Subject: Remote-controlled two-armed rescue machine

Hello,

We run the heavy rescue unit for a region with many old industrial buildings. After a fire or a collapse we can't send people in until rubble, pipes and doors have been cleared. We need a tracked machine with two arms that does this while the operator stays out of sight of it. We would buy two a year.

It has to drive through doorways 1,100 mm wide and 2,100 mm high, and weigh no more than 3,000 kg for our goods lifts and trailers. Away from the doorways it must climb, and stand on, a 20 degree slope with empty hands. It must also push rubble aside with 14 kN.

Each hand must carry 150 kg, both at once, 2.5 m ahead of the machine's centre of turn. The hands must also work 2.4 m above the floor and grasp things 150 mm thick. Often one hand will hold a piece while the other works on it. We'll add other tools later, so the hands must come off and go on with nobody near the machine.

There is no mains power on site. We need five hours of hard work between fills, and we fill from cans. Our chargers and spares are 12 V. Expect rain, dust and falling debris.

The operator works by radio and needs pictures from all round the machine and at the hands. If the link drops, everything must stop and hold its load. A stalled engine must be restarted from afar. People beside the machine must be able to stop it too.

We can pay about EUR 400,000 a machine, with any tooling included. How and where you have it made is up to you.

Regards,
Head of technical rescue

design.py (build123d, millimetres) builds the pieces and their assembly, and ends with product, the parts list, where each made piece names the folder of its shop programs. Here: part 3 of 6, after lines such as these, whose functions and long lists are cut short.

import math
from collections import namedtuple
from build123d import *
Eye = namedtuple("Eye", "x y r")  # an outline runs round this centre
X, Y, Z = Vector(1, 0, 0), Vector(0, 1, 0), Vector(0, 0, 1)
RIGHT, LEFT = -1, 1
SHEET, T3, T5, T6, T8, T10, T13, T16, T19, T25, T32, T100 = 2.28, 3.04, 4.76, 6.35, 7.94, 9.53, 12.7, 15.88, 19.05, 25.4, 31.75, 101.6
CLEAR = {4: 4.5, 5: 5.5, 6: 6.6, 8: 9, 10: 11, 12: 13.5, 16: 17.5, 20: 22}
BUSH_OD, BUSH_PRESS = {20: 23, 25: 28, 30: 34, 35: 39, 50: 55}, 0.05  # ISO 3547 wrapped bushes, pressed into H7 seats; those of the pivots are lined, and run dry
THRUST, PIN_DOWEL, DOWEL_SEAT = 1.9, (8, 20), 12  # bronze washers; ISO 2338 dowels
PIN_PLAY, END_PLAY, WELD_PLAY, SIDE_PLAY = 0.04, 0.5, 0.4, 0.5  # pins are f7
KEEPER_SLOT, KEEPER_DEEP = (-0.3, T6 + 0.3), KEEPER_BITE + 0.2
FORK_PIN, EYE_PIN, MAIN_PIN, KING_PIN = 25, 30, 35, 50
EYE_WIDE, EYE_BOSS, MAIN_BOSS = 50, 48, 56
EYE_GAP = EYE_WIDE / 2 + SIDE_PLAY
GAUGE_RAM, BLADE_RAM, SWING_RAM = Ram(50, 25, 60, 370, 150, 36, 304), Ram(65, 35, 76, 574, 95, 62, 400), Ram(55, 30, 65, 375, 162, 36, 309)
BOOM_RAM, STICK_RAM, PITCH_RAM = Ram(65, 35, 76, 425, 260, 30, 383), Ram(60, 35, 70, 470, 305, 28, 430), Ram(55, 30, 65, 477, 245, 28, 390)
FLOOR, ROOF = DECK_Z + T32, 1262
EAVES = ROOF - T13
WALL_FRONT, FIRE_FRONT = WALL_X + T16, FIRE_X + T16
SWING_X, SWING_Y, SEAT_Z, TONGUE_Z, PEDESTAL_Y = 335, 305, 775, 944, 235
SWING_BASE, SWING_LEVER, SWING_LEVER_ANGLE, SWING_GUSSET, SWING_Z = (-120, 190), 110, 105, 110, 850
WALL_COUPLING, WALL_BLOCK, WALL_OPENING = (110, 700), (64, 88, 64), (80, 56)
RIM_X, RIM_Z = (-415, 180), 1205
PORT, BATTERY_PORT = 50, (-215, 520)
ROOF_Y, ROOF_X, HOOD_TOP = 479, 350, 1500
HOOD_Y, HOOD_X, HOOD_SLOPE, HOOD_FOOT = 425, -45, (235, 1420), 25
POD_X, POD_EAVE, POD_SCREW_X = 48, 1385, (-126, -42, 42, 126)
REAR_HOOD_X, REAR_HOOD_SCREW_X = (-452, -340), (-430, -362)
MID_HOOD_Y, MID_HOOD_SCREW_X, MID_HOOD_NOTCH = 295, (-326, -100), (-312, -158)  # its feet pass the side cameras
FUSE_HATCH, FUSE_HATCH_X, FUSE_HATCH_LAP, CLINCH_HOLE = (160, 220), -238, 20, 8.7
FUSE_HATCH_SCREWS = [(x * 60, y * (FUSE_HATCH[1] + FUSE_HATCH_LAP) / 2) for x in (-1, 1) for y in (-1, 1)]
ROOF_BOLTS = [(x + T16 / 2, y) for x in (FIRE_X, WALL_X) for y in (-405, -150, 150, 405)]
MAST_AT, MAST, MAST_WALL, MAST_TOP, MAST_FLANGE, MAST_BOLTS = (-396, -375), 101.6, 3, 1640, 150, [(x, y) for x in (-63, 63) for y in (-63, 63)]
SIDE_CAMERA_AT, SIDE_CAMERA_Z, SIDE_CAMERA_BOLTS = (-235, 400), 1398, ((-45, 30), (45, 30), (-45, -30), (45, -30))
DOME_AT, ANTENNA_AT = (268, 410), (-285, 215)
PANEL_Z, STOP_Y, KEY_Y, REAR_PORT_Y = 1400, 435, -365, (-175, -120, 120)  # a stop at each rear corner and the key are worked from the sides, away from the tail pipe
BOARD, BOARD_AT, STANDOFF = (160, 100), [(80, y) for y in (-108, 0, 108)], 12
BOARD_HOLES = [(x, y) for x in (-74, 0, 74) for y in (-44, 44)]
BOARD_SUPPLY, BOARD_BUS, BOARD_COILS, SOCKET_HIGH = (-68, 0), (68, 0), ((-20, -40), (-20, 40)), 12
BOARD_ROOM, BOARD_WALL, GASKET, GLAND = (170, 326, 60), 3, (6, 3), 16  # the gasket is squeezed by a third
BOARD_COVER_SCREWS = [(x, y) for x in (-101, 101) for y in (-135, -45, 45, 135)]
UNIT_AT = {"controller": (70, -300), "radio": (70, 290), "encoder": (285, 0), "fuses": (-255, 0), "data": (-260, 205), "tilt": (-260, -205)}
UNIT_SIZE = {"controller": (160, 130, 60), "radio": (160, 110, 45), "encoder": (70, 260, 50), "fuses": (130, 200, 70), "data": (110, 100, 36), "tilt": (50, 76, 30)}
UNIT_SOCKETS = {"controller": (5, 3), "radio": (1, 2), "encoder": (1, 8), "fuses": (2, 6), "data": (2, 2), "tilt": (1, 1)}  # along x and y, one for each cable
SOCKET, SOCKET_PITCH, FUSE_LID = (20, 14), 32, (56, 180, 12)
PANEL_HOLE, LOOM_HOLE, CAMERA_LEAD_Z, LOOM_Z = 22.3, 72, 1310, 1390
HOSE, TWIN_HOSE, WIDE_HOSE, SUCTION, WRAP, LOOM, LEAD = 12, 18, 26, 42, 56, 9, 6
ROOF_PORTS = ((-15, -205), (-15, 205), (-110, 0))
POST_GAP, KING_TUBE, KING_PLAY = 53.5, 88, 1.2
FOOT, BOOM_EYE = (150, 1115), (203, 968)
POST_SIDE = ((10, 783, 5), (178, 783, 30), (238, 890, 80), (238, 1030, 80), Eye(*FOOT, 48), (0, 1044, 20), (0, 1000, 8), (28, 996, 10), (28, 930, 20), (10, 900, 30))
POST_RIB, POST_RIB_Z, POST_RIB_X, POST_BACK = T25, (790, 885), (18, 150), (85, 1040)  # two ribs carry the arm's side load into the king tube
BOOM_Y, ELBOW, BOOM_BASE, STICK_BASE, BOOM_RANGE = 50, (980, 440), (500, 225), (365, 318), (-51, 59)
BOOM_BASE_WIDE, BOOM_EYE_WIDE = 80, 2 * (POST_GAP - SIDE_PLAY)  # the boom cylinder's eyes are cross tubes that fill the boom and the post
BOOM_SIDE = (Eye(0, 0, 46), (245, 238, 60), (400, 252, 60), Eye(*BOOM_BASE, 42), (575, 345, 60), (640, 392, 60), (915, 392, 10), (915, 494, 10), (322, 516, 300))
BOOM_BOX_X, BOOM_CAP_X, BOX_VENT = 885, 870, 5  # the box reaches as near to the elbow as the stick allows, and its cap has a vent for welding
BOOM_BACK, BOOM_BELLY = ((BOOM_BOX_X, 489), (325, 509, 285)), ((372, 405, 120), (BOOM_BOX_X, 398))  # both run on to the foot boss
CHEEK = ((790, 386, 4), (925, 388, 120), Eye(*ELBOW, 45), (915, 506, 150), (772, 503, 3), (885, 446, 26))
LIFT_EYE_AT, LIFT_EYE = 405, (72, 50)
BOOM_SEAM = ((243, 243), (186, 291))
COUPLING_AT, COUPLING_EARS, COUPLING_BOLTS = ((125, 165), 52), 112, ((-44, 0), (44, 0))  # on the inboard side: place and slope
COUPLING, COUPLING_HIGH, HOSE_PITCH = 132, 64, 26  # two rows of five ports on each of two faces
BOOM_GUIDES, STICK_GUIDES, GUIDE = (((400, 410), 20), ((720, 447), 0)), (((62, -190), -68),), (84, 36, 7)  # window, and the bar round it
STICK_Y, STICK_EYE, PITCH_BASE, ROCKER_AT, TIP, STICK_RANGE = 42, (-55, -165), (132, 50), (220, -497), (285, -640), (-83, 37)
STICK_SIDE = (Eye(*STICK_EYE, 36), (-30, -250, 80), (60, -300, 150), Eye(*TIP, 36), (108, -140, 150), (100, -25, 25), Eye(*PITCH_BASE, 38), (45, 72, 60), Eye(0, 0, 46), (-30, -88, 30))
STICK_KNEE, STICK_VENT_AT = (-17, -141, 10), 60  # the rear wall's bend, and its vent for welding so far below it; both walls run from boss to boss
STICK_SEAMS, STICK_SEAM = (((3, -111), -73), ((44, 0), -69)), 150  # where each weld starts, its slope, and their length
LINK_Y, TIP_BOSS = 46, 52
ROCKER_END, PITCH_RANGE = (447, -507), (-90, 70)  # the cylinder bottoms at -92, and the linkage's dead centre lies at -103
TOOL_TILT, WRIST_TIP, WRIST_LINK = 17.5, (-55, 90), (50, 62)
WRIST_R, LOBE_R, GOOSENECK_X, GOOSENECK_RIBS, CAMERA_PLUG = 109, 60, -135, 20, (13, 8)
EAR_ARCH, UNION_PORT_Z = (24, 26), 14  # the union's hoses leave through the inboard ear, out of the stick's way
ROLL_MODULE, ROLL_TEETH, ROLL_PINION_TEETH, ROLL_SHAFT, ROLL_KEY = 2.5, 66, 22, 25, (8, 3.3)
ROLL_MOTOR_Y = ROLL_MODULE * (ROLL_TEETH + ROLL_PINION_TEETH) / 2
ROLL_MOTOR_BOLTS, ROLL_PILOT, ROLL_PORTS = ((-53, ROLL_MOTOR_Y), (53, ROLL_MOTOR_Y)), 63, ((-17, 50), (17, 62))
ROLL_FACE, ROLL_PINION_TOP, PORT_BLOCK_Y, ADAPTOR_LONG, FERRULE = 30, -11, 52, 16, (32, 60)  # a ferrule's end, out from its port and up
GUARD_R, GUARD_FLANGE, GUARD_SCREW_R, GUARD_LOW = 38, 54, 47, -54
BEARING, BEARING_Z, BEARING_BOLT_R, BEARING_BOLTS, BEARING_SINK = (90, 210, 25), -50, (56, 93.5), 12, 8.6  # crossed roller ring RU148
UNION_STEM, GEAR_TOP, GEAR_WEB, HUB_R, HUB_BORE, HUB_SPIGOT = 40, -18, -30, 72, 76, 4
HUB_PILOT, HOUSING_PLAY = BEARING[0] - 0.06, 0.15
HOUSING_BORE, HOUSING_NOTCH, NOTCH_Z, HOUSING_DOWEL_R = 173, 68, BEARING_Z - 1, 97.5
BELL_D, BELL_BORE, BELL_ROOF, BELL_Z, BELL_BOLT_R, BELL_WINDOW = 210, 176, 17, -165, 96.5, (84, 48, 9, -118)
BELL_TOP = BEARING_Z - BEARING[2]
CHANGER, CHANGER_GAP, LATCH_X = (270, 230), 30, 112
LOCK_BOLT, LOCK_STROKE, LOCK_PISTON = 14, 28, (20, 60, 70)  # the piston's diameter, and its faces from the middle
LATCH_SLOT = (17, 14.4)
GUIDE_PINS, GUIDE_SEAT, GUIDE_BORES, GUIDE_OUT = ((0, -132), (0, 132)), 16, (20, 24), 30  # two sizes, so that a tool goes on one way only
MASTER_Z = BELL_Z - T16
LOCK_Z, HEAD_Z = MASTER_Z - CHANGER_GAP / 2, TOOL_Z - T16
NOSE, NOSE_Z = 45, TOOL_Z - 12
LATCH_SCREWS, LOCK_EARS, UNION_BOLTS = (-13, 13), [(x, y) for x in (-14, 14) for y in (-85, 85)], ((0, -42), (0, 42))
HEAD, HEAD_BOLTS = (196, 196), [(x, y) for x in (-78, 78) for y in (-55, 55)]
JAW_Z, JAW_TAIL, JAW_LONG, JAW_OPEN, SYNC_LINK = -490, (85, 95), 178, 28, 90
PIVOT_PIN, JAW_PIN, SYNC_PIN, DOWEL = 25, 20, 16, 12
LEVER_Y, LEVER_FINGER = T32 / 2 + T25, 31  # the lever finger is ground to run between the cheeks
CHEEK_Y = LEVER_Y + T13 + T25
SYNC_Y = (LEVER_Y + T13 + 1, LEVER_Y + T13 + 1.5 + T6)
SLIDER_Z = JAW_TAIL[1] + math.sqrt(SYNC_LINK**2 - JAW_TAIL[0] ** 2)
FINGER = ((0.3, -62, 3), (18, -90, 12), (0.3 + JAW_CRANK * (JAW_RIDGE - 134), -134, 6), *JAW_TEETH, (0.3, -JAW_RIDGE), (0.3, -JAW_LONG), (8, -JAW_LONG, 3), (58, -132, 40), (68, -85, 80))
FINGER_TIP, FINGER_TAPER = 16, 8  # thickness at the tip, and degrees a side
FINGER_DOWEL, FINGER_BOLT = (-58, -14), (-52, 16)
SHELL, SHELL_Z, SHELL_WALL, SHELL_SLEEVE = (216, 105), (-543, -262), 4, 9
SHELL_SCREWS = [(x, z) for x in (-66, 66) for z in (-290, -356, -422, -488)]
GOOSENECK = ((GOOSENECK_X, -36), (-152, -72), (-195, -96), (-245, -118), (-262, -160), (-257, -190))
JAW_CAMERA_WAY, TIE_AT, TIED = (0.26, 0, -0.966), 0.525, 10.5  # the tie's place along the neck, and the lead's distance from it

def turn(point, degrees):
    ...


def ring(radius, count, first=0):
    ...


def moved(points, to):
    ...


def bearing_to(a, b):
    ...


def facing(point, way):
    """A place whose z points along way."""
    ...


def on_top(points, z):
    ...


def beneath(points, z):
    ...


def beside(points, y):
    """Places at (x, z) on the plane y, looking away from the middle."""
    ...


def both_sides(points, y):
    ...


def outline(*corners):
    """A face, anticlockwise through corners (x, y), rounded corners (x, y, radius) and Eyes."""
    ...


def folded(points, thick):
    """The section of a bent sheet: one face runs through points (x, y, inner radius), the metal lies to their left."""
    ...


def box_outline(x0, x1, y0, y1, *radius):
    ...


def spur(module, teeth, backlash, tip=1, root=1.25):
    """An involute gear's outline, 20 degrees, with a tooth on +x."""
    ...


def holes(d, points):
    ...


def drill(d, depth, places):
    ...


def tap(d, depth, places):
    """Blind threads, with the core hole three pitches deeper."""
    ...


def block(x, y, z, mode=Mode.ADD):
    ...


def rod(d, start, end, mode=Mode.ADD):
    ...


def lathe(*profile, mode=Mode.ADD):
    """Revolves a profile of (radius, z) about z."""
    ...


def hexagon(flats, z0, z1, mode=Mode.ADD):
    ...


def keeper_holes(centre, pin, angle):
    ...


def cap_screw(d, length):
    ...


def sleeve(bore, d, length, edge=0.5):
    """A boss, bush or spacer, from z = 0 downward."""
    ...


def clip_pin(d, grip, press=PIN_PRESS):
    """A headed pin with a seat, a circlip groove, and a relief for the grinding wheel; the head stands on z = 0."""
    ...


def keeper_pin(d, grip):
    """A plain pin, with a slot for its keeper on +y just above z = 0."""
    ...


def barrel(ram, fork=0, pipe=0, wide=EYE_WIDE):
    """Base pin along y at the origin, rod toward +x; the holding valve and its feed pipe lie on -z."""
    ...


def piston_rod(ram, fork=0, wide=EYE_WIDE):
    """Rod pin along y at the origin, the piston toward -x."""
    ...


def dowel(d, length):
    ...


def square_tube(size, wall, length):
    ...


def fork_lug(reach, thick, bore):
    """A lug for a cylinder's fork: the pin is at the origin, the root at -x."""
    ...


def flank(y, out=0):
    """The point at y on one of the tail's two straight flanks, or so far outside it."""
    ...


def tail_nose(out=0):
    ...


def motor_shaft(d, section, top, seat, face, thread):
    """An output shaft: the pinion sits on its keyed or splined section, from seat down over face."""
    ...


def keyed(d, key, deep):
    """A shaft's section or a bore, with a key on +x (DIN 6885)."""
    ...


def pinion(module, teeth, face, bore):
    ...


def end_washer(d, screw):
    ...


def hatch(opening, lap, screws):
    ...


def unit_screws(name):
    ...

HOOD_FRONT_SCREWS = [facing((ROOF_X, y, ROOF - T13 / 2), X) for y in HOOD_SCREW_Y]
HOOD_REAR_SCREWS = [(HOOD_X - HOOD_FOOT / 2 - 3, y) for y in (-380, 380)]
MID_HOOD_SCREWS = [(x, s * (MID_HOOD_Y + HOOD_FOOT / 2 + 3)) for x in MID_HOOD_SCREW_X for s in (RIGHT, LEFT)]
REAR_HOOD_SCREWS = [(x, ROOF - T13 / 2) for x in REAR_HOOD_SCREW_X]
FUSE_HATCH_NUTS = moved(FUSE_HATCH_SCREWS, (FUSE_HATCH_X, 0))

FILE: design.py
SIDE_CAMERA_SCREWS = [(x, s * y) for s in (RIGHT, LEFT) for x, y in moved(SIDE_CAMERA_BOLTS, SIDE_CAMERA_AT)]
UNIT_SCREWS = [p for name, at in UNIT_AT.items() for p in moved(unit_screws(name), at)]
STANDOFFS = [p for at in BOARD_AT for p in moved(BOARD_HOLES, at)]
BOARD_COVER = Pos(*BOARD_AT[1], ROOF)
GLANDS = [p for at in BOARD_AT for p in moved([BOARD_SUPPLY, *BOARD_COILS], at)] + moved([BOARD_BUS], BOARD_AT[0])
POD_HALF, POD_Y = (ROOF_X - POD_X) / 2, ROOF_Y + SHEET
POD_SCREWS = [(POD_X + POD_HALF + x, ROOF - T13 / 2) for x in POD_SCREW_X]


def make_roof_plate():
    with BuildPart() as roof:
        with BuildSketch(Plane.XY.offset(EAVES)):
            add(outline(flank(-ROOF_Y, 5), (ROOF_X, -ROOF_Y, 22), (ROOF_X, ROOF_Y, 22), flank(ROOF_Y, 5), tail_nose(5)))
            holes(CLEAR[8], ROOF_BOLTS)
            holes(6, HOOD_REAR_SCREWS + MID_HOOD_SCREWS + SIDE_CAMERA_SCREWS + UNIT_SCREWS + moved(BOARD_COVER_SCREWS, BOARD_AT[1]))
            holes(4, STANDOFFS)
            holes(16, [(DOME_AT[0], s * DOME_AT[1]) for s in (RIGHT, LEFT)])
            holes(PORT, ROOF_PORTS)
        extrude(amount=T13)
        tap(6, 12, HOOD_FRONT_SCREWS + both_sides(REAR_HOOD_SCREWS + POD_SCREWS, ROOF_Y))
    return roof.part


def make_roof_rim():
    with BuildPart() as rim:
        extrude(Plane.XZ * outline((RIM_X[0], RIM_Z, 4), (RIM_X[1], RIM_Z, 4), (RIM_X[1], EAVES), (RIM_X[0], EAVES)), amount=T6 / 2, both=True)
    return rim.part


HOOD = ((ROOF_X + SHEET, EAVES - 6), (ROOF_X + SHEET, HOOD_SLOPE[1], 4), (HOOD_SLOPE[0], HOOD_TOP, 4), (HOOD_X, HOOD_TOP, 4), (HOOD_X, ROOF + SHEET, 4), (HOOD_X - HOOD_FOOT - 3, ROOF + SHEET))


LOOM_PORT, CAMERA_PORTS = facing((HOOD_X, 0, LOOM_Z), -X), both_sides([(SIDE_CAMERA_AT[0], CAMERA_LEAD_Z)], MID_HOOD_Y)


def grommet(hole, panel=SHEET):
    """The panel lies under z = 0."""
    r, bore, lip = hole / 2, hole / 2 - 2.5, hole / 2 + 1
    with BuildPart() as part:
        lathe((bore, -panel - 2, 1), (lip, -panel - 2, 1), (lip, -panel), (r, -panel), (r, 0), (lip, 0), (lip, 2, 1), (bore, 2, 1))
    return part.part


def make_wall_grommet():
    return grommet(PORT, T16)


def make_roof_grommet():
    return grommet(PORT, T13)


def make_lead_grommet():
    return grommet(PANEL_HOLE)


def make_loom_grommet():
    return grommet(LOOM_HOLE)


def make_cover_grommet():
    return grommet(LOOM_HOLE, T5)


def blind_plug(hole, panel):
    r = hole / 2
    with BuildPart() as part:
        lathe((r - 2.5, -panel - 2), (r + 1.2, -panel - 2, 1), (r + 1.2, -panel), (r, -panel), (r, 0), (r + 2, 0), (r + 2, 1.5, 1), (0, 1.5), (0, 0), (r - 2.5, 0))
    return part.part


def make_door_plug():
    return blind_plug(PANEL_HOLE, SHEET)


def make_front_hood():
    with BuildPart() as hood:
        extrude(Plane.XZ * folded(HOOD, SHEET), amount=HOOD_Y, both=True)
        drill(CLEAR[6], SHEET, [p * Pos(0, 0, SHEET) for p in HOOD_FRONT_SCREWS] + on_top(HOOD_REAR_SCREWS, ROOF + SHEET))
        drill(LOOM_HOLE, SHEET, [LOOM_PORT])
    return hood.part

def make_front_hood_end():
    with BuildPart() as end:
        extrude(Plane.XZ * outline((HOOD_X, ROOF), (ROOF_X + SHEET, ROOF), (ROOF_X + SHEET, HOOD_SLOPE[1], 6), (HOOD_SLOPE[0], HOOD_TOP, 6), (HOOD_X, HOOD_TOP, 6)), amount=SHEET / 2, both=True)
    return end.part


POD = ((POD_Y, EAVES - 6), (POD_Y, POD_EAVE, 4), (HOOD_Y + SHEET + 1.3, HOOD_SLOPE[1]))


def make_side_pod():
    with BuildPart() as pod:
        extrude(Plane.YZ * folded(POD, SHEET), amount=POD_HALF, both=True)
        drill(CLEAR[6], SHEET, beside(moved(POD_SCREWS, (-POD_X - POD_HALF, 0)), POD_Y))
    return pod.part


def make_side_pod_end():
    with BuildPart() as end:
        extrude(Plane.YZ * outline((POD_Y, ROOF), (*POD[1][:2], 6), (HOOD_Y + SHEET, POD[2][1] + 1), (HOOD_Y + SHEET, ROOF)), amount=SHEET / 2, both=True)
    return end.part


def make_middle_hood():
    y, foot = MID_HOOD_Y, MID_HOOD_Y + HOOD_FOOT + 3
    section = folded(((foot, ROOF + SHEET), (y, ROOF + SHEET, 4), (y, HOOD_TOP, 4), (-y, HOOD_TOP, 4), (-y, ROOF + SHEET, 4), (-foot, ROOF + SHEET)), SHEET)
    with BuildPart() as hood:
        extrude(Plane.YZ.offset(REAR_HOOD_X[1] + 1) * section, amount=HOOD_X - REAR_HOOD_X[1] - 2)
        block((HOOD_X - HOOD_FOOT - 5, HOOD_X), (-foot, foot), (ROOF, ROOF + 14), Mode.SUBTRACT)
        block(MID_HOOD_NOTCH, (-foot, foot), (ROOF, ROOF + 8), Mode.SUBTRACT)
        with BuildSketch(Plane.XY.offset(HOOD_TOP)):
            with Locations((FUSE_HATCH_X, 0)):
                RectangleRounded(*FUSE_HATCH, 25)
        extrude(amount=-SHEET, mode=Mode.SUBTRACT)
        drill(CLINCH_HOLE, SHEET, on_top(FUSE_HATCH_NUTS, HOOD_TOP))
        drill(CLEAR[6], SHEET, on_top(MID_HOOD_SCREWS, ROOF + SHEET))
        drill(16.5, SHEET, on_top([(ANTENNA_AT[0], s * ANTENNA_AT[1]) for s in (RIGHT, LEFT)], HOOD_TOP))
        drill(PANEL_HOLE, SHEET, CAMERA_PORTS)
    return hood.part


def make_fuse_hatch():
    return hatch(FUSE_HATCH, FUSE_HATCH_LAP, FUSE_HATCH_SCREWS)


def make_clinch_nut():
    with BuildPart() as part:
        lathe((3, -0.9), (CLINCH_HOLE / 2, -0.9), (CLINCH_HOLE / 2, 0), (5.5, 0), (5.5, 4), (3, 4))
    return part.part


def make_rear_hood():
    y = ROOF_Y + SHEET
    with BuildPart() as hood:
        extrude(Plane.YZ.offset(REAR_HOOD_X[0]) * folded(((y, EAVES - 6), (y, HOOD_TOP, 4), (-y, HOOD_TOP, 4), (-y, EAVES - 6)), SHEET), amount=REAR_HOOD_X[1] - REAR_HOOD_X[0])
        drill(CLEAR[6], SHEET, both_sides(REAR_HOOD_SCREWS, y))
        drill(40, SHEET, on_top([MAST_AT], HOOD_TOP))
    return hood.part


STOPS, KEY_AT = [(s * STOP_Y, PANEL_Z) for s in (RIGHT, LEFT)], (KEY_Y, PANEL_Z)
REAR_PORTS = [(y, PANEL_Z) for y in REAR_PORT_Y]


def hood_wall(panel_holes):
    with BuildPart() as wall:
        with BuildSketch(Plane.YZ):
            add(outline((-ROOF_Y, ROOF), (ROOF_Y, ROOF), (ROOF_Y, HOOD_TOP - SHEET, 4), (-ROOF_Y, HOOD_TOP - SHEET, 4)))
            holes(PANEL_HOLE, panel_holes)
        extrude(amount=SHEET / 2, both=True)
    return wall.part


def make_rear_hood_wall():
    return hood_wall([*STOPS, KEY_AT])


def make_rear_hood_bulkhead():
    return hood_wall(REAR_PORTS)


def make_mast():
    return square_tube(MAST, MAST_WALL, MAST_TOP - HOOD_TOP)


def make_mast_flange():
    with BuildPart() as flange:
        with BuildSketch():
            RectangleRounded(MAST_FLANGE, MAST_FLANGE, 10)
            holes(6, MAST_BOLTS)
            holes(40, [(0, 0)])
        extrude(amount=T6)
    return flange.part


def make_mast_camera():
    with BuildPart() as camera:
        with BuildSketch():
            RectangleRounded(146, 146, 10)
            holes(CLEAR[6], MAST_BOLTS)
        extrude(amount=6)
        lathe((0, 6), (60, 6), (52, 22), (50, 125, 10), (0, 125))
        rod(66, (0, -52, 152), (0, 52, 152))
        rod(56, (-72, 0, 156), (58, 0, 156))
        rod(38, (54, 0, 156), (58, 0, 156), Mode.SUBTRACT)
        for y in (-46, 46):  # lamps
            rod(32, (0, y, 160), (50, y, 160))
            rod(26, (47, y, 160), (50, y, 160), Mode.SUBTRACT)
    return camera.part


def make_side_camera():
    """Looks along +y."""
    z = SIDE_CAMERA_Z - ROOF
    with BuildPart() as camera:
        add(Pos(0, 0, z) * Rot(-90, 0, 0) * Solid.revolve(Plane.XZ * outline((0, -98), (72, -98, 20), (72, 10), (86, 20), (86, 80, 14), (0, 80)), 360, Axis.Z))
        block((-58, 58), (-42, 42), (0, 6))
        rod(60, (0, 0, 6), (0, 0, z - 60))
        block((-24, 24), (76, 80), (z - 24, z + 24), Mode.SUBTRACT)  # window
        drill(14, 3, beside([(x, z + up * 53 + dz) for up in (-1, 1) for x, dz in ring(17, 6)], 80))  # lamps
        rod(24, (0, -30, z + 60), (0, -30, z + 105))
        drill(8, 14, [Pos(0, -30, z + 105)])
        drill(CLEAR[6], 6, on_top(SIDE_CAMERA_BOLTS, 6))
    return camera.part


def make_work_lamp():
    with BuildPart() as lamp:
        rod(40, (0, -55, 30), (0, 135, 30))
        lathe((0, -12), (4, -12), (4, 0), (11, 0), (11, 16), (0, 16))
        rod(32, (0, 131, 30), (0, 135, 30), Mode.SUBTRACT)
    return lamp.part


def make_dome_camera():
    """Hangs from z = 0 along +z."""
    with BuildPart() as dome:
        lathe((0, -12), (8, -12), (8, 0), (14, 0), (14, 32), (0, 32))
        with Locations((0, 0, 60)):
            Sphere(35)
        rod(22, (28, 0, 60), (40, 0, 60), Mode.SUBTRACT)
    return dome.part


def make_antenna_dome():
    with BuildPart() as dome:
        lathe((0, -14), (8, -14), (8, 0), (82, 0), (82, 14), (48, 58, 60), (0, 58))
    return dome.part


def make_thin_nut_m16():
    with BuildPart() as part:
        hexagon(24, 0, 8)
        rod(16, (0, 0, 0), (0, 0, 8), Mode.SUBTRACT)
    return part.part


def sockets(name):
    """Row by row, from -y; the fuse box has them in front of its lid."""
    columns, rows = UNIT_SOCKETS[name]
    grid = [((i - (columns - 1) / 2) * SOCKET_PITCH, (j - (rows - 1) / 2) * SOCKET_PITCH) for j in range(rows) for i in range(columns)]
    return moved(grid, (SOCKET_PITCH if name == "fuses" else 0, 0))


def boxed_unit(name):
    long, wide, high = UNIT_SIZE[name]
    with BuildPart() as unit:
        with BuildSketch():
            RectangleRounded(long, wide, 6)
        extrude(amount=high)
        block((-20, 20), (-wide / 2 - 18, wide / 2 + 18), (0, 6))
        with Locations(*on_top(sockets(name), high + SOCKET[1] / 2)):
            Cylinder(SOCKET[0] / 2, SOCKET[1])  # keyed round sockets
        drill(CLEAR[6], 6, on_top(unit_screws(name), 6))
    return unit.part


def make_controller():
    return boxed_unit("controller")


def make_radio():
    return boxed_unit("radio")


def make_video_encoder():
    return boxed_unit("encoder")


def make_fuse_box():
    with BuildPart() as box:
        add(boxed_unit("fuses"))
        with BuildSketch(Plane.XY.offset(UNIT_SIZE["fuses"][2])):
            with Locations((-SOCKET_PITCH, 0)):
                RectangleRounded(*FUSE_LID[:2], 5)
        extrude(amount=FUSE_LID[2])
    return box.part


def make_data_radio():
    return boxed_unit("data")


def make_tilt_sensor():
    return boxed_unit("tilt")


def board_room(grow):
    return RectangleRounded(BOARD_ROOM[0] + 2 * grow, BOARD_ROOM[1] + 2 * grow, 6 + grow, mode=Mode.PRIVATE)


def board_band(inner, outer):
    with BuildSketch() as band:
        add(board_room(outer))
        add(board_room(inner), mode=Mode.SUBTRACT)
    return band.sketch


def make_board_cover():
    """It shuts the three valve driver boards in, with a gasket on the roof and a gland for each cable."""
    top, lug = BOARD_ROOM[2] + BOARD_WALL, SLEEVE_LONG - 0.3  # the screws bear on the sleeves
    with BuildPart() as cover:
        extrude(board_band(0, BOARD_WALL), amount=top)
        extrude(board_band(0, GASKET[0] + 5), amount=5)
        with BuildSketch(Plane.XY.offset(BOARD_ROOM[2])):
            add(board_room(BOARD_WALL))
            holes(GLAND + 0.2, moved(GLANDS, (-BOARD_AT[1][0], 0)))
        extrude(amount=BOARD_WALL)
        for x, y in BOARD_COVER_SCREWS:
            rod(16, (x, y, 0), (x, y, lug))
            block((math.copysign(BOARD_ROOM[0] / 2, x), x), (y - 8, y + 8), (0, lug))
        extrude(board_band(2, GASKET[0] + 3), amount=GASKET[1] - 1, mode=Mode.SUBTRACT)
        drill(SHELL_SLEEVE - 0.04, SLEEVE_LONG, on_top(BOARD_COVER_SCREWS, SLEEVE_LONG))
    return cover.part


def make_board_gasket():
    with BuildPart() as gasket:
        extrude(board_band(2.5, GASKET[0] + 2.5), amount=GASKET[1])
    return gasket.part


def make_cable_gland():
    """Its seal and dome nut are in one with it"""
    with BuildPart() as gland:
        lathe((0, -9), (GLAND / 2, -9), (GLAND / 2, 0), (9, 0), (9, 23, 4), (0, 23))
        hexagon(19, 0, 5.5)
        hexagon(19, 6.5, 15)
        rod(10, (0, 0, -9), (0, 0, 23), Mode.SUBTRACT)
    return gland.part


def make_gland_nut():
    with BuildPart() as part:
        hexagon(22, 0, 5)
        rod(GLAND, (0, 0, 0), (0, 0, 5), Mode.SUBTRACT)
    return part.part


def make_valve_driver_board():
    with BuildPart() as board:
        with BuildSketch():
            RectangleRounded(*BOARD, 3)
            holes(4.3, BOARD_HOLES)
        extrude(amount=1.6)
    return board.part


def make_standoff():
    with BuildPart() as part:
        hexagon(7, 0, STANDOFF)
        rod(4, (0, 0, -8), (0, 0, 0))
        drill(4, 8, [Pos(0, 0, STANDOFF)])
    return part.part


def make_board_screw():
    return cap_screw(4, 8)


def make_stop_button():
    with BuildPart() as button:
        lathe((0, -47), (10.5, -47), (10.5, -13), (11, -13), (11, 0), (14.75, 0), (14.75, 11), (9, 11), (9, 20), (20, 20), (20, 39, 10), (0, 39))
    return button.part


def make_key_switch():
    with BuildPart() as switch:
        lathe((0, -47), (10.5, -47), (10.5, -13), (11, -13), (11, 0), (14.75, 0), (14.75, 11), (10, 11), (10, 22, 2), (0, 22))
        block((-1.2, 1.2), (-5, 5), (10, 22), Mode.SUBTRACT)
    return switch.part


def make_panel_nut():
    return sleeve(22, 29, 6, 0.3)


# ---- Swing post
POST_Y = POST_GAP + T13
FOOT_KEEPER, EYE_KEEPER, ELBOW_KEEPER = 215, 180, 180
SWING_EYE = turn((SWING_LEVER, 0), SWING_LEVER_ANGLE)


def post_side(keeper):
    with BuildPart() as side:
        with BuildSketch(Plane.XZ):
            add(outline(*POST_SIDE))
            holes(MAIN_PIN, [FOOT])
            holes(EYE_PIN, [BOOM_EYE])
            if keeper:
                holes(8, keeper_holes(FOOT, MAIN_PIN, FOOT_KEEPER) + keeper_holes(BOOM_EYE, EYE_PIN, EYE_KEEPER))
        extrude(amount=T13 / 2, both=True)
    return side.part


def make_post_side():
    return post_side(False)


def make_post_keeper_side():
    return post_side(True)


def make_king_tube():
    return sleeve(BUSH_OD[50], KING_TUBE, TONGUE_Z - SEAT_Z - THRUST - KING_PLAY, 1)


def make_post_rib():
    with BuildPart() as rib:
        with BuildSketch():
            add(box_outline(*POST_RIB_X, -POST_GAP, POST_GAP))
            holes(KING_TUBE, [(0, 0)])
        extrude(amount=POST_RIB)
    return rib.part


def make_post_back():
    with BuildPart() as back:
        extrude(Plane.YZ.offset(POST_BACK[0]) * box_outline(-POST_GAP, POST_GAP, POST_RIB_Z[1] + POST_RIB, POST_BACK[1]), amount=T13)
    return back.part


def make_swing_lever():
    """Welded to the king tube and along the inboard side of the right post; turned over it fits the left."""
    with BuildPart() as lever:
        with BuildSketch():
            add(outline((-30, 0), (POST_SIDE[0][0], 0), (POST_SIDE[0][0], POST_Y), (SWING_GUSSET, POST_Y), (SWING_GUSSET, POST_Y + 8), Eye(*SWING_EYE, 27)))
            holes(KING_TUBE, [(0, 0)])
            holes(BUSH_OD[25], [SWING_EYE])
        extrude(amount=T25 / 2, both=True)
    return lever.part


def make_post_eye_pin():
    return keeper_pin(EYE_PIN, 2 * POST_Y)


def make_foot_pin():
    return keeper_pin(MAIN_PIN, 2 * POST_Y)


def make_swing_anchor():
    return fork_lug(SWING_BASE[0] - FIRE_FRONT, T25, BUSH_OD[25])


def make_swing_pin():
    return clip_pin(FORK_PIN, EYE_WIDE)


def make_swing_barrel():
    return barrel(SWING_RAM, fork=T25)


def make_swing_rod():
    return piston_rod(SWING_RAM, fork=T25)


# ---- Boom
BOOM_INSIDE, BOSS_Y, CHEEK_OUT = BOOM_Y - T6, BOOM_Y + 3, BOOM_Y + T13


def make_boom_side():
    with BuildPart() as side:
        with BuildSketch(Plane.XZ):
            add(outline(*BOOM_SIDE))
            holes(MAIN_BOSS + WELD_PLAY, [(0, 0)])
            holes(EYE_BOSS + WELD_PLAY, [BOOM_BASE, STICK_BASE])
        extrude(amount=T6 / 2, both=True)
    return side.part


def seam_strap(length):
    with BuildPart() as strap:
        with BuildSketch(Plane.XZ):
            add(outline(Eye(8, 0, 5), Eye(length - 8, 0, 5)))
        extrude(amount=SHEET / 2, both=True)
    return strap.part


def make_seam_strap():
    return seam_strap(math.dist(*BOOM_SEAM))


def box_wall(points, half):
    with BuildPart() as wall:
        extrude(Plane.XZ * folded(points, T5), amount=half, both=True)
    return wall.part


def onto_foot_boss(knee, s):
    """The end of a wall that runs from its knee to lie on the foot boss. It is welded all across there, so that the box is shut and carries the boom's twist into the boss."""
    r = MAIN_BOSS / 2 + T5
    return turn((r, 0), bearing_to((0, 0), knee) + s * math.degrees(math.acos(r / math.hypot(*knee[:2]))))


BACK_FOOT, BELLY_FOOT = onto_foot_boss(BOOM_BACK[1], 1), onto_foot_boss(BOOM_BELLY[0], -1)


def make_boom_back():
    return box_wall((*BOOM_BACK, BACK_FOOT), BOOM_INSIDE)


def make_boom_belly():
    return box_wall((BELLY_FOOT, *BOOM_BELLY), BOOM_INSIDE)


def make_boom_cap():
    low, high = BOOM_BELLY[1][1] + T5 + 0.3, BOOM_BACK[0][1] - T5 + 0.4
    with BuildPart() as cap:
        with BuildSketch(Plane.YZ.offset(BOOM_CAP_X)):
            add(box_outline(-BOOM_INSIDE, BOOM_INSIDE, low, high))
            holes(BOX_VENT, [(0, (low + high) / 2)])
        extrude(amount=-T5)
    return cap.part


def make_foot_boss():
    return sleeve(BUSH_OD[35], MAIN_BOSS, 2 * BOSS_Y)


def make_eye_boss():
    return sleeve(EYE_PIN, EYE_BOSS, BOSS_Y - EYE_GAP)


def make_short_eye_boss():
    return sleeve(EYE_PIN, EYE_BOSS, BOSS_Y - BOOM_BASE_WIDE / 2 - SIDE_PLAY)


def make_eye_pin():
    return clip_pin(EYE_PIN, 2 * BOSS_Y)


def elbow_cheek(keeper):
    with BuildPart() as cheek:
        with BuildSketch(Plane.XZ):
            add(outline(*CHEEK))
            holes(MAIN_PIN, [ELBOW])
            if keeper:
                holes(8, keeper_holes(ELBOW, MAIN_PIN, ELBOW_KEEPER))
        extrude(amount=T13 / 2, both=True)
    return cheek.part


def make_elbow_cheek():
    return elbow_cheek(False)


def make_elbow_keeper_cheek():
    return elbow_cheek(True)


def make_elbow_pin():
    return keeper_pin(MAIN_PIN, 2 * CHEEK_OUT)


def make_lifting_eye():
    with BuildPart() as eye:
        with BuildSketch(Plane.XZ):
            add(outline((-45, 0), (45, 0), Eye(*LIFT_EYE, 27)))
            holes(28, [LIFT_EYE])
        extrude(amount=T13 / 2, both=True)
    return eye.part


def make_hose_guide():
    """It stands on z = 0, and the hoses pass along x."""
    wide, high, bar = GUIDE
    with BuildPart() as guide:
        with BuildSketch(Plane.YZ):
            add(outline((-wide / 2 - bar, 0), (wide / 2 + bar, 0), (wide / 2 + bar, high + bar, 12), (-wide / 2 - bar, high + bar, 12)))
            add(box_outline(-wide / 2, wide / 2, -high, high, 5), mode=Mode.SUBTRACT)
        extrude(amount=T6 / 2, both=True)
    return guide.part


def make_coupling_pad():
    with BuildPart() as pad:
        with BuildSketch():
            RectangleRounded(COUPLING_EARS, 40, 5)
            holes(8, COUPLING_BOLTS)
        extrude(amount=T13)
    return pad.part


def make_multi_coupling():
    half = COUPLING / 2
    with BuildPart() as coupling:
        block((-half, half), (-half, half), (0, COUPLING_HIGH))
        chamfer(coupling.edges().group_by(Axis.Z)[-1], 2)
        drill(24, COUPLING_HIGH - 14, on_top(COUPLING_BOLTS, COUPLING_HIGH))
        drill(CLEAR[8], 14, on_top(COUPLING_BOLTS, 14))
    return coupling.part


def make_wall_coupling():
    high, wide, deep = WALL_BLOCK
    with BuildPart() as coupling:
        block((-COUPLING_EARS / 2, COUPLING_EARS / 2), (-14, 14), (0, 14))
        block((-high / 2, high / 2), (-wide / 2, wide / 2), (0, deep))
        chamfer(coupling.edges().group_by(Axis.Z)[-1], 2)
        drill(CLEAR[8], 14, on_top(COUPLING_BOLTS, 14))
    return coupling.part


def make_boom_barrel():
    return barrel(BOOM_RAM, pipe=75, wide=BOOM_BASE_WIDE)


def make_boom_rod():
    return piston_rod(BOOM_RAM, wide=BOOM_EYE_WIDE)


def make_stick_barrel():
    return barrel(STICK_RAM, pipe=75)


def make_stick_rod():
    return piston_rod(STICK_RAM)


# ---- Stick and tool linkage
STICK_INSIDE, LINK_GRIP = STICK_Y - T6, 2 * (LINK_Y + T13)
WRIST_AT = Pos(TIP[0], 0, TIP[1]) * Rot(0, TOOL_TILT, 0) * Pos(-WRIST_TIP[0], 0, -WRIST_TIP[1])
LINK_END = tuple((WRIST_AT * Pos(WRIST_LINK[0], 0, WRIST_LINK[1])).position)[::2]
LINK_LONG, ROCKER_LONG = math.dist(ROCKER_END, LINK_END), math.dist(ROCKER_AT, ROCKER_END)


def make_stick_side():
    with BuildPart() as side:
        with BuildSketch(Plane.XZ):
            add(outline(*STICK_SIDE))
            holes(MAIN_BOSS + WELD_PLAY, [(0, 0)])
            holes(EYE_BOSS + WELD_PLAY, [STICK_EYE, PITCH_BASE])
            holes(TIP_BOSS + WELD_PLAY, [ROCKER_AT, TIP])
        extrude(amount=T6 / 2, both=True)
    return side.part


def make_stick_seam_strap():
    return seam_strap(STICK_SEAM)


def onto_bosses(a, b):
    """The ends of a straight wall that lies on two bosses, to the right of the way from a to b."""
    square = bearing_to(a, b) - 90 - math.degrees(math.asin((b.r - a.r) / math.dist(a[:2], b[:2])))
    return [moved([turn((c.r, 0), square)], c[:2])[0] for c in (a, b)]


ON_ELBOW, ON_TIP, KNEE = Eye(0, 0, MAIN_BOSS / 2 + T5), Eye(*TIP, TIP_BOSS / 2 + T5), Eye(*STICK_KNEE[:2], 0)
STICK_FRONT, STICK_REAR = onto_bosses(ON_TIP, ON_ELBOW), (onto_bosses(ON_ELBOW, KNEE)[0], STICK_KNEE, onto_bosses(KNEE, ON_TIP)[1])


def make_stick_front():
    """Both walls are welded all across both bosses, so that the box is shut and carries the tool's twist from boss to boss."""
    return box_wall(STICK_FRONT, STICK_INSIDE)


def make_stick_rear():
    with BuildPart() as wall:
        add(box_wall(STICK_REAR, STICK_INSIDE))
        drill(BOX_VENT, T5, [along(*STICK_REAR[1:]) * facing((STICK_VENT_AT, 0, 0), -Z)])
    return wall.part


def make_elbow_boss():
    return sleeve(BUSH_OD[35], MAIN_BOSS, 2 * (BOOM_Y - SIDE_PLAY))


def make_tip_boss():
    return sleeve(BUSH_OD[30], TIP_BOSS, 2 * (LINK_Y - SIDE_PLAY))


def make_pitch_barrel():
    return barrel(PITCH_RAM, pipe=130)


def make_pitch_rod():
    return piston_rod(PITCH_RAM)


def make_rocker():
    with BuildPart() as rocker:
        with BuildSketch(Plane.XZ):
            add(outline(Eye(0, 0, 31), (ROCKER_LONG / 2, 6, 150), Eye(ROCKER_LONG, 0, 31), (ROCKER_LONG / 2, 64, 220)))
            holes(EYE_PIN, [(0, 0), (ROCKER_LONG, 0)])
        extrude(amount=T13 / 2, both=True)
    return rocker.part


LINK_INSIDE = LINK_Y - SIDE_PLAY - T19


def make_link_side():
    with BuildPart() as side:
        with BuildSketch(Plane.XZ):
            add(outline(Eye(0, 0, 27), Eye(LINK_LONG, 0, 27)))
            holes(BUSH_OD[30], [(0, 0), (LINK_LONG, 0)])
        extrude(amount=T19 / 2, both=True)
    return side.part


def make_link_web():
    with BuildPart() as web:
        extrude(box_outline(48, LINK_LONG - 35, -LINK_INSIDE, LINK_INSIDE), amount=T6)
    return web.part


def make_link_pin():
    return clip_pin(EYE_PIN, LINK_GRIP)


# ---- Wrist
INNER_BOLTS, OUTER_HOLES = (ring(r, BEARING_BOLTS) for r in BEARING_BOLT_R)
OUTER_BOLTS, GEAR_BOLTS = [(x, y) for x, y in OUTER_HOLES if y < 0 or abs(x) > HOUSING_NOTCH / 2], INNER_BOLTS[::2]  # the pinion takes the place of one screw
HOUSING_DOWELS = [turn((HOUSING_DOWEL_R, 0), a) for a in (195, 345)]
GEAR_GUARD_SCREWS = moved([turn((GUARD_SCREW_R, 0), a) for a in (25, 65, 115, 155)], (0, ROLL_MOTOR_Y))
BELL_BOLTS = ring(BELL_BOLT_R, 8, 22.5)


def make_wrist_plate():
    """About its middle plane, for the left wrist; turned over it fits the right."""
    with BuildPart() as plate:
        with BuildSketch():
            add(outline(Eye(0, 0, WRIST_R), Eye(0, ROLL_MOTOR_Y, LOBE_R)))
            add(outline((-90, 30), Eye(GOOSENECK_X, 0, 16), (-90, -30)))
            holes(UNION_STEM + 0.5, [(0, 0)])
            holes(ROLL_PILOT, [(0, ROLL_MOTOR_Y)])
            holes(8, [*OUTER_BOLTS, *ROLL_MOTOR_BOLTS, *keeper_holes((0, 0), UNION_STEM, 0)])
            holes(PIN_DOWEL[0], HOUSING_DOWELS)
            holes(10, [(GOOSENECK_X, 0)])
            holes(4, GEAR_GUARD_SCREWS)
        extrude(amount=T16 / 2, both=True)
    return plate.part


def make_wrist_ear():
    with BuildPart() as ear:
        with BuildSketch(Plane.XZ):
            arch, high = EAR_ARCH
            add(outline((-80, 0), (-arch, 0), (-arch, high, 10), (arch, high, 10), (arch, 0), (80, 0), Eye(*WRIST_LINK, 30), (2, 82, 30), Eye(*WRIST_TIP, 33)))
            holes(EYE_PIN, [WRIST_TIP, WRIST_LINK])
        extrude(amount=T13 / 2, both=True)
    return ear.part


def housing_profile():
    bore, seat = HOUSING_BORE / 2, (BEARING[1] + HOUSING_PLAY) / 2
    return [(seat + 0.5, BELL_TOP), (WRIST_R, BELL_TOP), (WRIST_R, -T16), (bore, -T16), (bore, BEARING_Z), (seat, BEARING_Z), (seat, BELL_TOP + 0.5)]


def make_roll_housing():
    """It holds the bearing's outer ring under the wrist plate, round the gear; the pinion reaches in through its notch."""
    with BuildPart() as housing:
        lathe(*housing_profile())
        block((-HOUSING_NOTCH / 2, HOUSING_NOTCH / 2), (0, WRIST_R), (NOTCH_Z, -T16), Mode.SUBTRACT)
        drill(CLEAR[8], -T16 - BEARING_Z, on_top(OUTER_BOLTS, -T16))
        drill(PIN_DOWEL[0], -T16 - BEARING_Z, on_top(HOUSING_DOWELS, -T16))
    return housing.part


RACE, RACE_Z = 73.75, (BEARING_Z + BELL_TOP) / 2


def make_roll_bearing_inner_ring():
    r = RACE - 0.05
    with BuildPart() as part:
        lathe((BEARING[0] / 2, BELL_TOP), (r, BELL_TOP), (r, RACE_Z - 5), (r - 5, RACE_Z), (r, RACE_Z + 5), (r, BEARING_Z), (BEARING[0] / 2, BEARING_Z))
        drill(8, BEARING[2], on_top(INNER_BOLTS, BEARING_Z))
    return part.part


def make_roll_bearing_outer_ring():
    r = RACE + 0.05
    with BuildPart() as part:
        lathe((r, BELL_TOP), (BEARING[1] / 2, BELL_TOP), (BEARING[1] / 2, BEARING_Z), (r, BEARING_Z), (r, RACE_Z + 4.95), (r - 5, RACE_Z), (r, RACE_Z - 4.95))
        drill(CLEAR[8], BEARING[2], beneath(OUTER_HOLES, BELL_TOP))
        drill(14, BEARING_SINK, beneath(OUTER_HOLES, BELL_TOP))
    return part.part


def make_outer_ring_screw():
    return cap_screw(8, 65)


def gear_profile():
    """The roll gear's blank; its spigot stands in the bearing's inner ring."""
    tip, pilot, low = ROLL_MODULE * (ROLL_TEETH + 2) / 2, HUB_PILOT / 2, BEARING_Z - HUB_SPIGOT
    return [(HUB_BORE / 2, low), (pilot - 0.5, low), (pilot, low + 0.5), (pilot, BEARING_Z), (HUB_R, BEARING_Z), (HUB_R, BEARING_Z + 3), (tip, BEARING_Z + 3), (tip, GEAR_TOP),
            (HUB_R - 6, GEAR_TOP), (HUB_R - 6, GEAR_WEB), (HUB_BORE / 2, GEAR_WEB)]


def make_roll_gear():
    with BuildPart() as gear:
        lathe(*gear_profile())
        with BuildSketch(Plane.XY.offset(GEAR_TOP)):
            Circle(WRIST_R)
            add(spur(ROLL_MODULE, ROLL_TEETH, 0.05 * ROLL_MODULE), mode=Mode.SUBTRACT)
        extrude(amount=BEARING_Z - GEAR_TOP, mode=Mode.SUBTRACT)
        drill(CLEAR[8], GEAR_WEB - BEARING_Z, on_top(GEAR_BOLTS, GEAR_WEB))
    return gear.part


def make_roll_pinion():
    return pinion(ROLL_MODULE, ROLL_PINION_TEETH, ROLL_FACE, keyed(ROLL_SHAFT, *ROLL_KEY))


def make_small_end_washer():
    return end_washer(24, 6)


def make_roll_pinion_washer():
    return end_washer(34, 6)


def make_roll_motor():
    ears, pilot, bore = [Eye(x, 0, 11) for x, _ in ROLL_MOTOR_BOLTS], ROLL_PILOT / 2 - 0.03, ROLL_SHAFT / 2 + 0.05
    with BuildPart() as motor:
        extrude(outline(ears[0], Eye(0, 0, 44), ears[1], Eye(0, 0, 44)), amount=12)
        lathe((0, -8), (pilot, -8), (pilot, 0), (42, 0), (42, 75), (38, 75), (38, 140, 6), (0, 140))
        rod(2 * bore, (0, 0, -8), (0, 0, 40), Mode.SUBTRACT)
        block((-29, 29), (25, PORT_BLOCK_Y), (38, 74))  # port block
        drill(12, 12, beside(ROLL_PORTS, PORT_BLOCK_Y))
        drill(CLEAR[8], 12, on_top([(e.x, 0) for e in ears], 12))
    return motor.part


def make_port_adaptor():
    with BuildPart() as adaptor:
        lathe((3, -10), (6, -10), (6, 0), (7, 0), (7, ADAPTOR_LONG), (3, ADAPTOR_LONG))
        extrude(outline(*ring(17 / math.sqrt(3), 6)), amount=6)
        rod(6, (0, 0, 0), (0, 0, 6), Mode.SUBTRACT)
    return adaptor.part


def make_hose_elbow():
    """Its swivel nut goes on the adaptor, and its hose leaves toward -y."""
    out, up = FERRULE
    with BuildPart() as elbow:
        hexagon(17, ADAPTOR_LONG - 8, ADAPTOR_LONG + 6)
        block((-6, 6), (-10, 6), (ADAPTOR_LONG + 6, out + 6))
        rod(11, (0, -10, out), (0, -up, out))
        for start, end in ((14, 24), (30, up)):
            rod(17, (0, -start, out), (0, -end, out))  # collar and ferrule
        rod(14, (0, 0, 0), (0, 0, ADAPTOR_LONG), Mode.SUBTRACT)
    return elbow.part


def make_roll_shaft():
    return motor_shaft(ROLL_SHAFT, keyed(ROLL_SHAFT - 0.02, ROLL_KEY[0] - 0.02, ROLL_KEY[1] - 0.3), 39.9, ROLL_PINION_TOP, ROLL_FACE, 6)


def make_screw_m8():
    return cap_screw(8, 30)


def make_gear_guard():
    """A cup over the pinion and the housing's notch."""
    cup = lambda r: outline((-r, 0), (r, 0), Eye(0, ROLL_MOTOR_Y, r))
    with BuildPart() as guard:
        with BuildSketch(Plane.XY.offset(-T16)):
            add(cup(GUARD_FLANGE))
            add(box_outline(-GUARD_FLANGE, GUARD_FLANGE, 0, ROLL_MOTOR_Y + 9), mode=Mode.SUBTRACT)
            holes(CLEAR[4], GEAR_GUARD_SCREWS)
        extrude(amount=-3)
        extrude(Plane.XY.offset(-T16) * cup(GUARD_R), amount=GUARD_LOW + T16)
        extrude(Plane.XY.offset(-T16) * cup(GUARD_R - 3), amount=GUARD_LOW + T16 + 3, mode=Mode.SUBTRACT)
        rod(2 * WRIST_R + 0.6, (0, 0, 0), (0, 0, GUARD_LOW), Mode.SUBTRACT)
    return guard.part


def make_gear_guard_screw():
    return cap_screw(4, 12)


def make_wrist_bell():
    wide, high, corner, middle = BELL_WINDOW
    pilot, R, roof, top = HUB_PILOT / 2, BELL_D / 2, BELL_TOP - BELL_ROOF, BELL_TOP + HUB_SPIGOT
    with BuildPart() as bell:
        lathe((BELL_BORE / 2, BELL_Z), (R, BELL_Z), (R, BELL_TOP - 3, 12), (HUB_R, BELL_TOP - 3), (HUB_R, BELL_TOP), (pilot, BELL_TOP), (pilot, top - 0.5), (pilot - 0.5, top),
              (HUB_BORE / 2, top), (HUB_BORE / 2, roof), (BELL_BORE / 2, roof))
        for plane in (Plane.XZ, Plane.YZ):
            extrude(plane * box_outline(-wide / 2, wide / 2, middle - high / 2, middle + high / 2, corner), amount=R, both=True, mode=Mode.SUBTRACT)
        drill(CLEAR[8], BELL_ROOF, on_top(INNER_BOLTS, BELL_TOP))
        tap(8, 17, beneath(BELL_BOLTS, BELL_Z))
    return bell.part

def make_rotary_union_body():
    with BuildPart() as body:
        lathe((0, NOSE_Z), (NOSE / 2 - 3, NOSE_Z), (NOSE / 2 - 0.5, NOSE_Z + 4), (NOSE / 2 - 0.5, BELL_Z), (56, BELL_Z), (56, -128), (76, -128), (76, -112), (56, -112), (56, -102), (UNION_STEM / 2 + 0.05, -102), (UNION_STEM / 2 + 0.05, -150), (0, -150))  # the nose holds the flat-face couplers
        drill(8, 18, beneath(UNION_BOLTS, BELL_Z))
        for at in ring(66, 12, 15):  # the heads of its own bolts
            extrude(Pos(*at, -128) * outline(*ring(7.5, 6)), amount=-5)
    return body.part


def make_rotary_union_stem():
    with BuildPart() as stem:
        rod(UNION_STEM, (0, 0, -149.9), (0, 0, 22))
        block((UNION_STEM / 2 - KEEPER_DEEP, UNION_STEM), (-UNION_STEM, UNION_STEM), KEEPER_SLOT, Mode.SUBTRACT)
    return stem.part


def neck_path():
    return Edge.make_spline([Vector(x, 0, z) for x, z in GOOSENECK], tangents=[-Z, Vector(JAW_CAMERA_WAY)])


def along_neck(t, under):
    """A point beside the gooseneck, on the gripper's side."""
    path = neck_path()
    return tuple(path @ t + (path % t).cross(Y) * under)


def make_gooseneck():
    """Its stud ends flush with the wrist plate; the camera's lead runs outside it, under a tie."""
    path = neck_path()
    with BuildPart() as neck:
        sweep(Face(Wire.make_circle(6.4, Plane(origin=path @ 0, z_dir=-Z))), path)
        for t in ((k + 0.5) / GOOSENECK_RIBS for k in range(GOOSENECK_RIBS)):
            rod(14.5, path @ t - path % t * 3, path @ t + path % t * 3)
        rod(20, (GOOSENECK_X, 0, -T16), (GOOSENECK_X, 0, GOOSENECK[0][1] - 2))
        rod(10, (GOOSENECK_X, 0, -T16), (GOOSENECK_X, 0, 0))
    return neck.part


def make_cable_tie():
    with BuildPart() as tie:
        with BuildSketch():
            add(outline(Eye(0, 0, 8.3), Eye(TIED, 0, LEAD / 2 + 1)))
            add(outline(Eye(0, 0, 7.25), Eye(TIED, 0, LEAD / 2)), mode=Mode.SUBTRACT)
        extrude(amount=1.8, both=True)
    return tie.part


def make_wrist_camera():
    with BuildPart() as camera:
        lathe((0, 0), (19, 0), (19, 10), (21, 10), (21, 16), (19, 16), (19, 36), (21, 36), (21, 42), (19, 42), (19, 70), (9, 70), (9, 66), (0, 66))
        rod(8, (CAMERA_PLUG[0], 0, 0), (CAMERA_PLUG[0], 0, -CAMERA_PLUG[1]))
    return camera.part


# ---- Tool changer
LATCH_POINTS = [x + dx for x in (-LATCH_X, LATCH_X) for dx in LATCH_SCREWS]
LOCK_SCREWS = [p for x in (-LATCH_X, LATCH_X) for p in moved(LOCK_EARS, (x, 0))]


def changer_outline():
    x, y, tab = CHANGER[0] / 2, CHANGER[1] / 2, GUIDE_PINS[1][1] + 18
    half = [(x, y, 3), (22, y, 8), (22, tab, 16), (-22, tab, 16), (-22, y, 8), (-x, y, 3)]
    return outline(*half, *[(-a, -b, r) for a, b, r in half])


def block_dowels(z, out=0):
    """Each block on a plate's milled edge is located by a dowel."""
    return both_sides([(x, z + T16 / 2) for x in (-LATCH_X, LATCH_X)], CHANGER[1] / 2 + out)


def make_master_plate():
    with BuildPart() as plate:
        with BuildSketch(Plane.XY.offset(MASTER_Z)):
            add(changer_outline())
            holes(NOSE + 3, [(0, 0)])
            holes(GUIDE_SEAT, GUIDE_PINS)
            holes(CLEAR[8], [*BELL_BOLTS, *UNION_BOLTS])
            holes(CLEAR[6], LOCK_SCREWS)
        extrude(amount=T16)
        tap(6, 14, both_sides([(x, MASTER_Z + T16 / 2) for x in LATCH_POINTS], CHANGER[1] / 2))
        drill(PIN_DOWEL[0], DOWEL_SEAT + 1, block_dowels(MASTER_Z))
    return plate.part


def make_tool_plate():
    with BuildPart() as plate:
        with BuildSketch(Plane.XY.offset(HEAD_Z)):
            add(changer_outline())
            holes(NOSE, [(0, 0)])
            for bore, at in zip(GUIDE_BORES, GUIDE_PINS):
                holes(bore, [at])
            holes(8, UNION_BOLTS)
            holes(CLEAR[10], HEAD_BOLTS)
        extrude(amount=T16)
        tap(6, 14, both_sides([(x, HEAD_Z + T16 / 2) for x in LATCH_POINTS], CHANGER[1] / 2))
        drill(PIN_DOWEL[0], DOWEL_SEAT + 1, block_dowels(HEAD_Z))
    return plate.part


def make_stop_block():
    with BuildPart() as stop:
        with BuildSketch(Plane.XZ):
            add(outline((-24, MASTER_Z), (24, MASTER_Z), (24, BELL_Z + 6), (18, BELL_Z + 12), (-18, BELL_Z + 12), (-24, BELL_Z + 6)))
            holes(CLEAR[6], [(x, MASTER_Z + T16 / 2) for x in LATCH_SCREWS])
            holes(PIN_DOWEL[0], [(0, MASTER_Z + T16 / 2)])
        extrude(amount=T25 / 2, both=True)
    return stop.part


def make_latch_block():
    with BuildPart() as latch:
        with BuildSketch(Plane.XZ):
            add(outline((-16, HEAD_Z - 38), (16, HEAD_Z - 38), (24, HEAD_Z - 30), (24, MASTER_Z), (-24, MASTER_Z), (-24, HEAD_Z - 30)))
            holes(CLEAR[6], [(x, HEAD_Z + T16 / 2) for x in LATCH_SCREWS])
            holes(PIN_DOWEL[0], [(0, HEAD_Z + T16 / 2)])
            with Locations((0, LOCK_Z)):
                SlotOverall(*LATCH_SLOT, mode=Mode.SUBTRACT)
        extrude(amount=T25 / 2, both=True)
    return latch.part


def make_block_screw():
    return cap_screw(6, 35)


def make_lock_screw():
    return cap_screw(6, 25)


LOCK_HALF = CHANGER[1] / 2 - 1


def make_lock_barrel():
    """About the axis of its two bolts; it guides them right up to the latch blocks."""
    (piston, back, front), top = LOCK_PISTON, MASTER_Z - LOCK_Z
    with BuildPart() as lock:
        block((-14, 14), (-front, front), (2 - top, top))
        for s in (-1, 1):
            block((-22, 22), (s * front, s * LOCK_HALF), (2 - top, top))
        chamfer([e for e in lock.edges().group_by(Axis.Z)[0] if abs(e.center().Y) > LOCK_HALF - 1], 3)  # it leads the latch blocks in
        for s in (-1, 1):
            for x in (-1, 1):
                block((x * 19, x * 22), (s * (front + 6), s * (LOCK_HALF - 6)), (-5, 5), Mode.SUBTRACT)  # the lock sensors' windows
            rod(piston, (0, s * (back - LOCK_STROKE), 0), (0, s * front, 0), Mode.SUBTRACT)
            rod(LOCK_BOLT - 0.15, (0, s * front, 0), (0, s * LOCK_HALF, 0), Mode.SUBTRACT)
        drill(6, 12, on_top(LOCK_EARS, top))
    return lock.part


def make_lock_bolt():
    (piston, back, front), r, tip = LOCK_PISTON, (LOCK_BOLT - 0.2) / 2, LOCK_HALF + LOCK_STROKE
    with BuildPart() as bolt:
        lathe((0, back), (piston / 2 - 0.03, back), (piston / 2 - 0.03, front), (r, front), (r, tip - 5), (r - 1.5, tip), (0, tip))
    return bolt.part


def guide_profile(bore):
    seat, collar, r = (GUIDE_SEAT - PIN_PLAY) / 2, 1 - CHANGER_GAP, (bore - 0.3) / 2
    end, top = collar - T16 - GUIDE_OUT, T16 - 0.9
    return [(0, end), (r - 4, end), (r, end + 12), (r, collar), (15, collar), (15, 0), (seat, 0), (seat, top - 0.6), (seat - 0.6, top), (0, top)]


def guide_pin(bore):
    """Its collar lies under the master plate, on z = 0; it has centred the tool's plate before the latch blocks reach the locks."""
    with BuildPart() as pin:
        lathe(*guide_profile(bore))
        tap(6, 15, [Pos(0, 0, guide_profile(bore)[-1][1])])
    return pin.part


def make_guide_pin():
    return guide_pin(GUIDE_BORES[0])


def make_key_pin():
    return guide_pin(GUIDE_BORES[1])


def make_tool_coupler():
    with BuildPart() as coupler:
        block((-26, 26), (-54, 54), (HEAD_Z - 14, HEAD_Z))
        rod(NOSE - 1, (0, 0, HEAD_Z), (0, 0, NOSE_Z - 0.3))
        drill(CLEAR[8], 14, on_top(UNION_BOLTS, HEAD_Z))
    return coupler.part


# ---- Gripper; jaws and links lie about the jaw pivot
CHEEK_TOP, GRIP_Y = HEAD_Z - T32, CHEEK_Y + T10


def make_gripper_head():
    with BuildPart() as head:
        with BuildSketch(Plane.XY.offset(CHEEK_TOP)):
            RectangleRounded(*HEAD, 16)
            RectangleRounded(116, 136, 20, mode=Mode.SUBTRACT)
            holes(10, HEAD_BOLTS)
        extrude(amount=T32)
    return head.part


def make_head_screw():
    return cap_screw(10, 35)


def make_gripper_cheek():
    with BuildPart() as cheek:
        with BuildSketch(Plane.XZ):
            add(outline((-80, CHEEK_TOP), (-80, JAW_Z - 12, 16), (0, JAW_Z - 31, 60), (80, JAW_Z - 12, 16), (80, CHEEK_TOP)))
            holes(PIVOT_PIN, [(0, JAW_Z)])
            holes(6, SHELL_SCREWS)
            with Locations((0, JAW_Z + SLIDER_Z + 42)):
                SlotCenterToCenter(90, SYNC_PIN + 0.6, rotation=90, mode=Mode.SUBTRACT)
        extrude(amount=T10 / 2, both=True)
    return cheek.part


def taper_finger():
    long = (T32 - FINGER_TIP) / 2 / math.tan(math.radians(FINGER_TAPER))
    for s in (-1, 1):
        wedge = ((-JAW_LONG, s * FINGER_TIP / 2), (long - JAW_LONG, s * T32 / 2), (-JAW_LONG, s * T32 / 2))
        extrude(Plane.YZ * outline(*wedge[::s]), amount=JAW_TAIL[0], both=True, mode=Mode.SUBTRACT)


def make_lever_finger():
    with BuildPart() as finger:
        with BuildSketch():
            add(outline(*FINGER, (58, 5, 60), Eye(*JAW_TAIL, 18), (50, 48, 20), Eye(0, 0, 29), (0.3, -32, 4)))
            holes(BUSH_OD[25], [(0, 0)])
            holes(BUSH_OD[JAW_PIN], [JAW_TAIL])
        extrude(amount=LEVER_FINGER / 2, both=True)
        taper_finger()
    return finger.part


def make_fork_finger():
    with BuildPart() as finger:
        with BuildSketch():
            add(outline(*[(-x, *rest) for x, *rest in FINGER], (-76, -12, 30), (-68, 36, 12), (-38, 36, 5), (-38, -20, 30)))
        extrude(amount=T32 / 2, both=True)
        taper_finger()
    return finger.part


def make_finger_cheek():
    """Two are welded to the fork finger, and reach round the lever finger to the pivot."""
    with BuildPart() as cheek:
        with BuildSketch(Plane.XZ):
            add(outline(Eye(*FINGER_DOWEL, 15), Eye(0, 0, 24), Eye(*FINGER_BOLT, 15)))
            holes(BUSH_OD[25], [(0, 0)])
            holes(DOWEL, [FINGER_DOWEL])
            holes(10, [FINGER_BOLT])
        extrude(amount=T25 / 2, both=True)
    return cheek.part


TRUNNION, LEVER_BUSH_Y = (-JAW_TAIL[0], JAW_TAIL[1]), LEVER_Y + (T13 + 12) / 2


def make_finger_lever():
    with BuildPart() as lever:
        with BuildSketch(Plane.XZ):
            add(outline(Eye(*FINGER_DOWEL, 15), Eye(0, 0, 27), Eye(*TRUNNION, 18)))
            holes(BUSH_OD[25], [(0, 0)])
            holes(BUSH_OD[JAW_PIN], [TRUNNION])
            holes(DOWEL, [FINGER_DOWEL])
            holes(CLEAR[10], [FINGER_BOLT])
        extrude(amount=T13 / 2, both=True)
    return lever.part


def make_dowel():
    """It carries the grip from a lever to its cheek: m6 in H7, set with retaining compound"""
    return dowel(DOWEL, 30)


def make_jaw_spacer():
    return sleeve(PIVOT_PIN + 0.3, 38, T25 - 0.6)


def make_jaw_pivot_pin():
    return clip_pin(PIVOT_PIN, 2 * GRIP_Y)


FORK_Y, TRUNNION_CLIP = T32 / 2 + 11, SYNC_Y[1] + T6 + 0.3
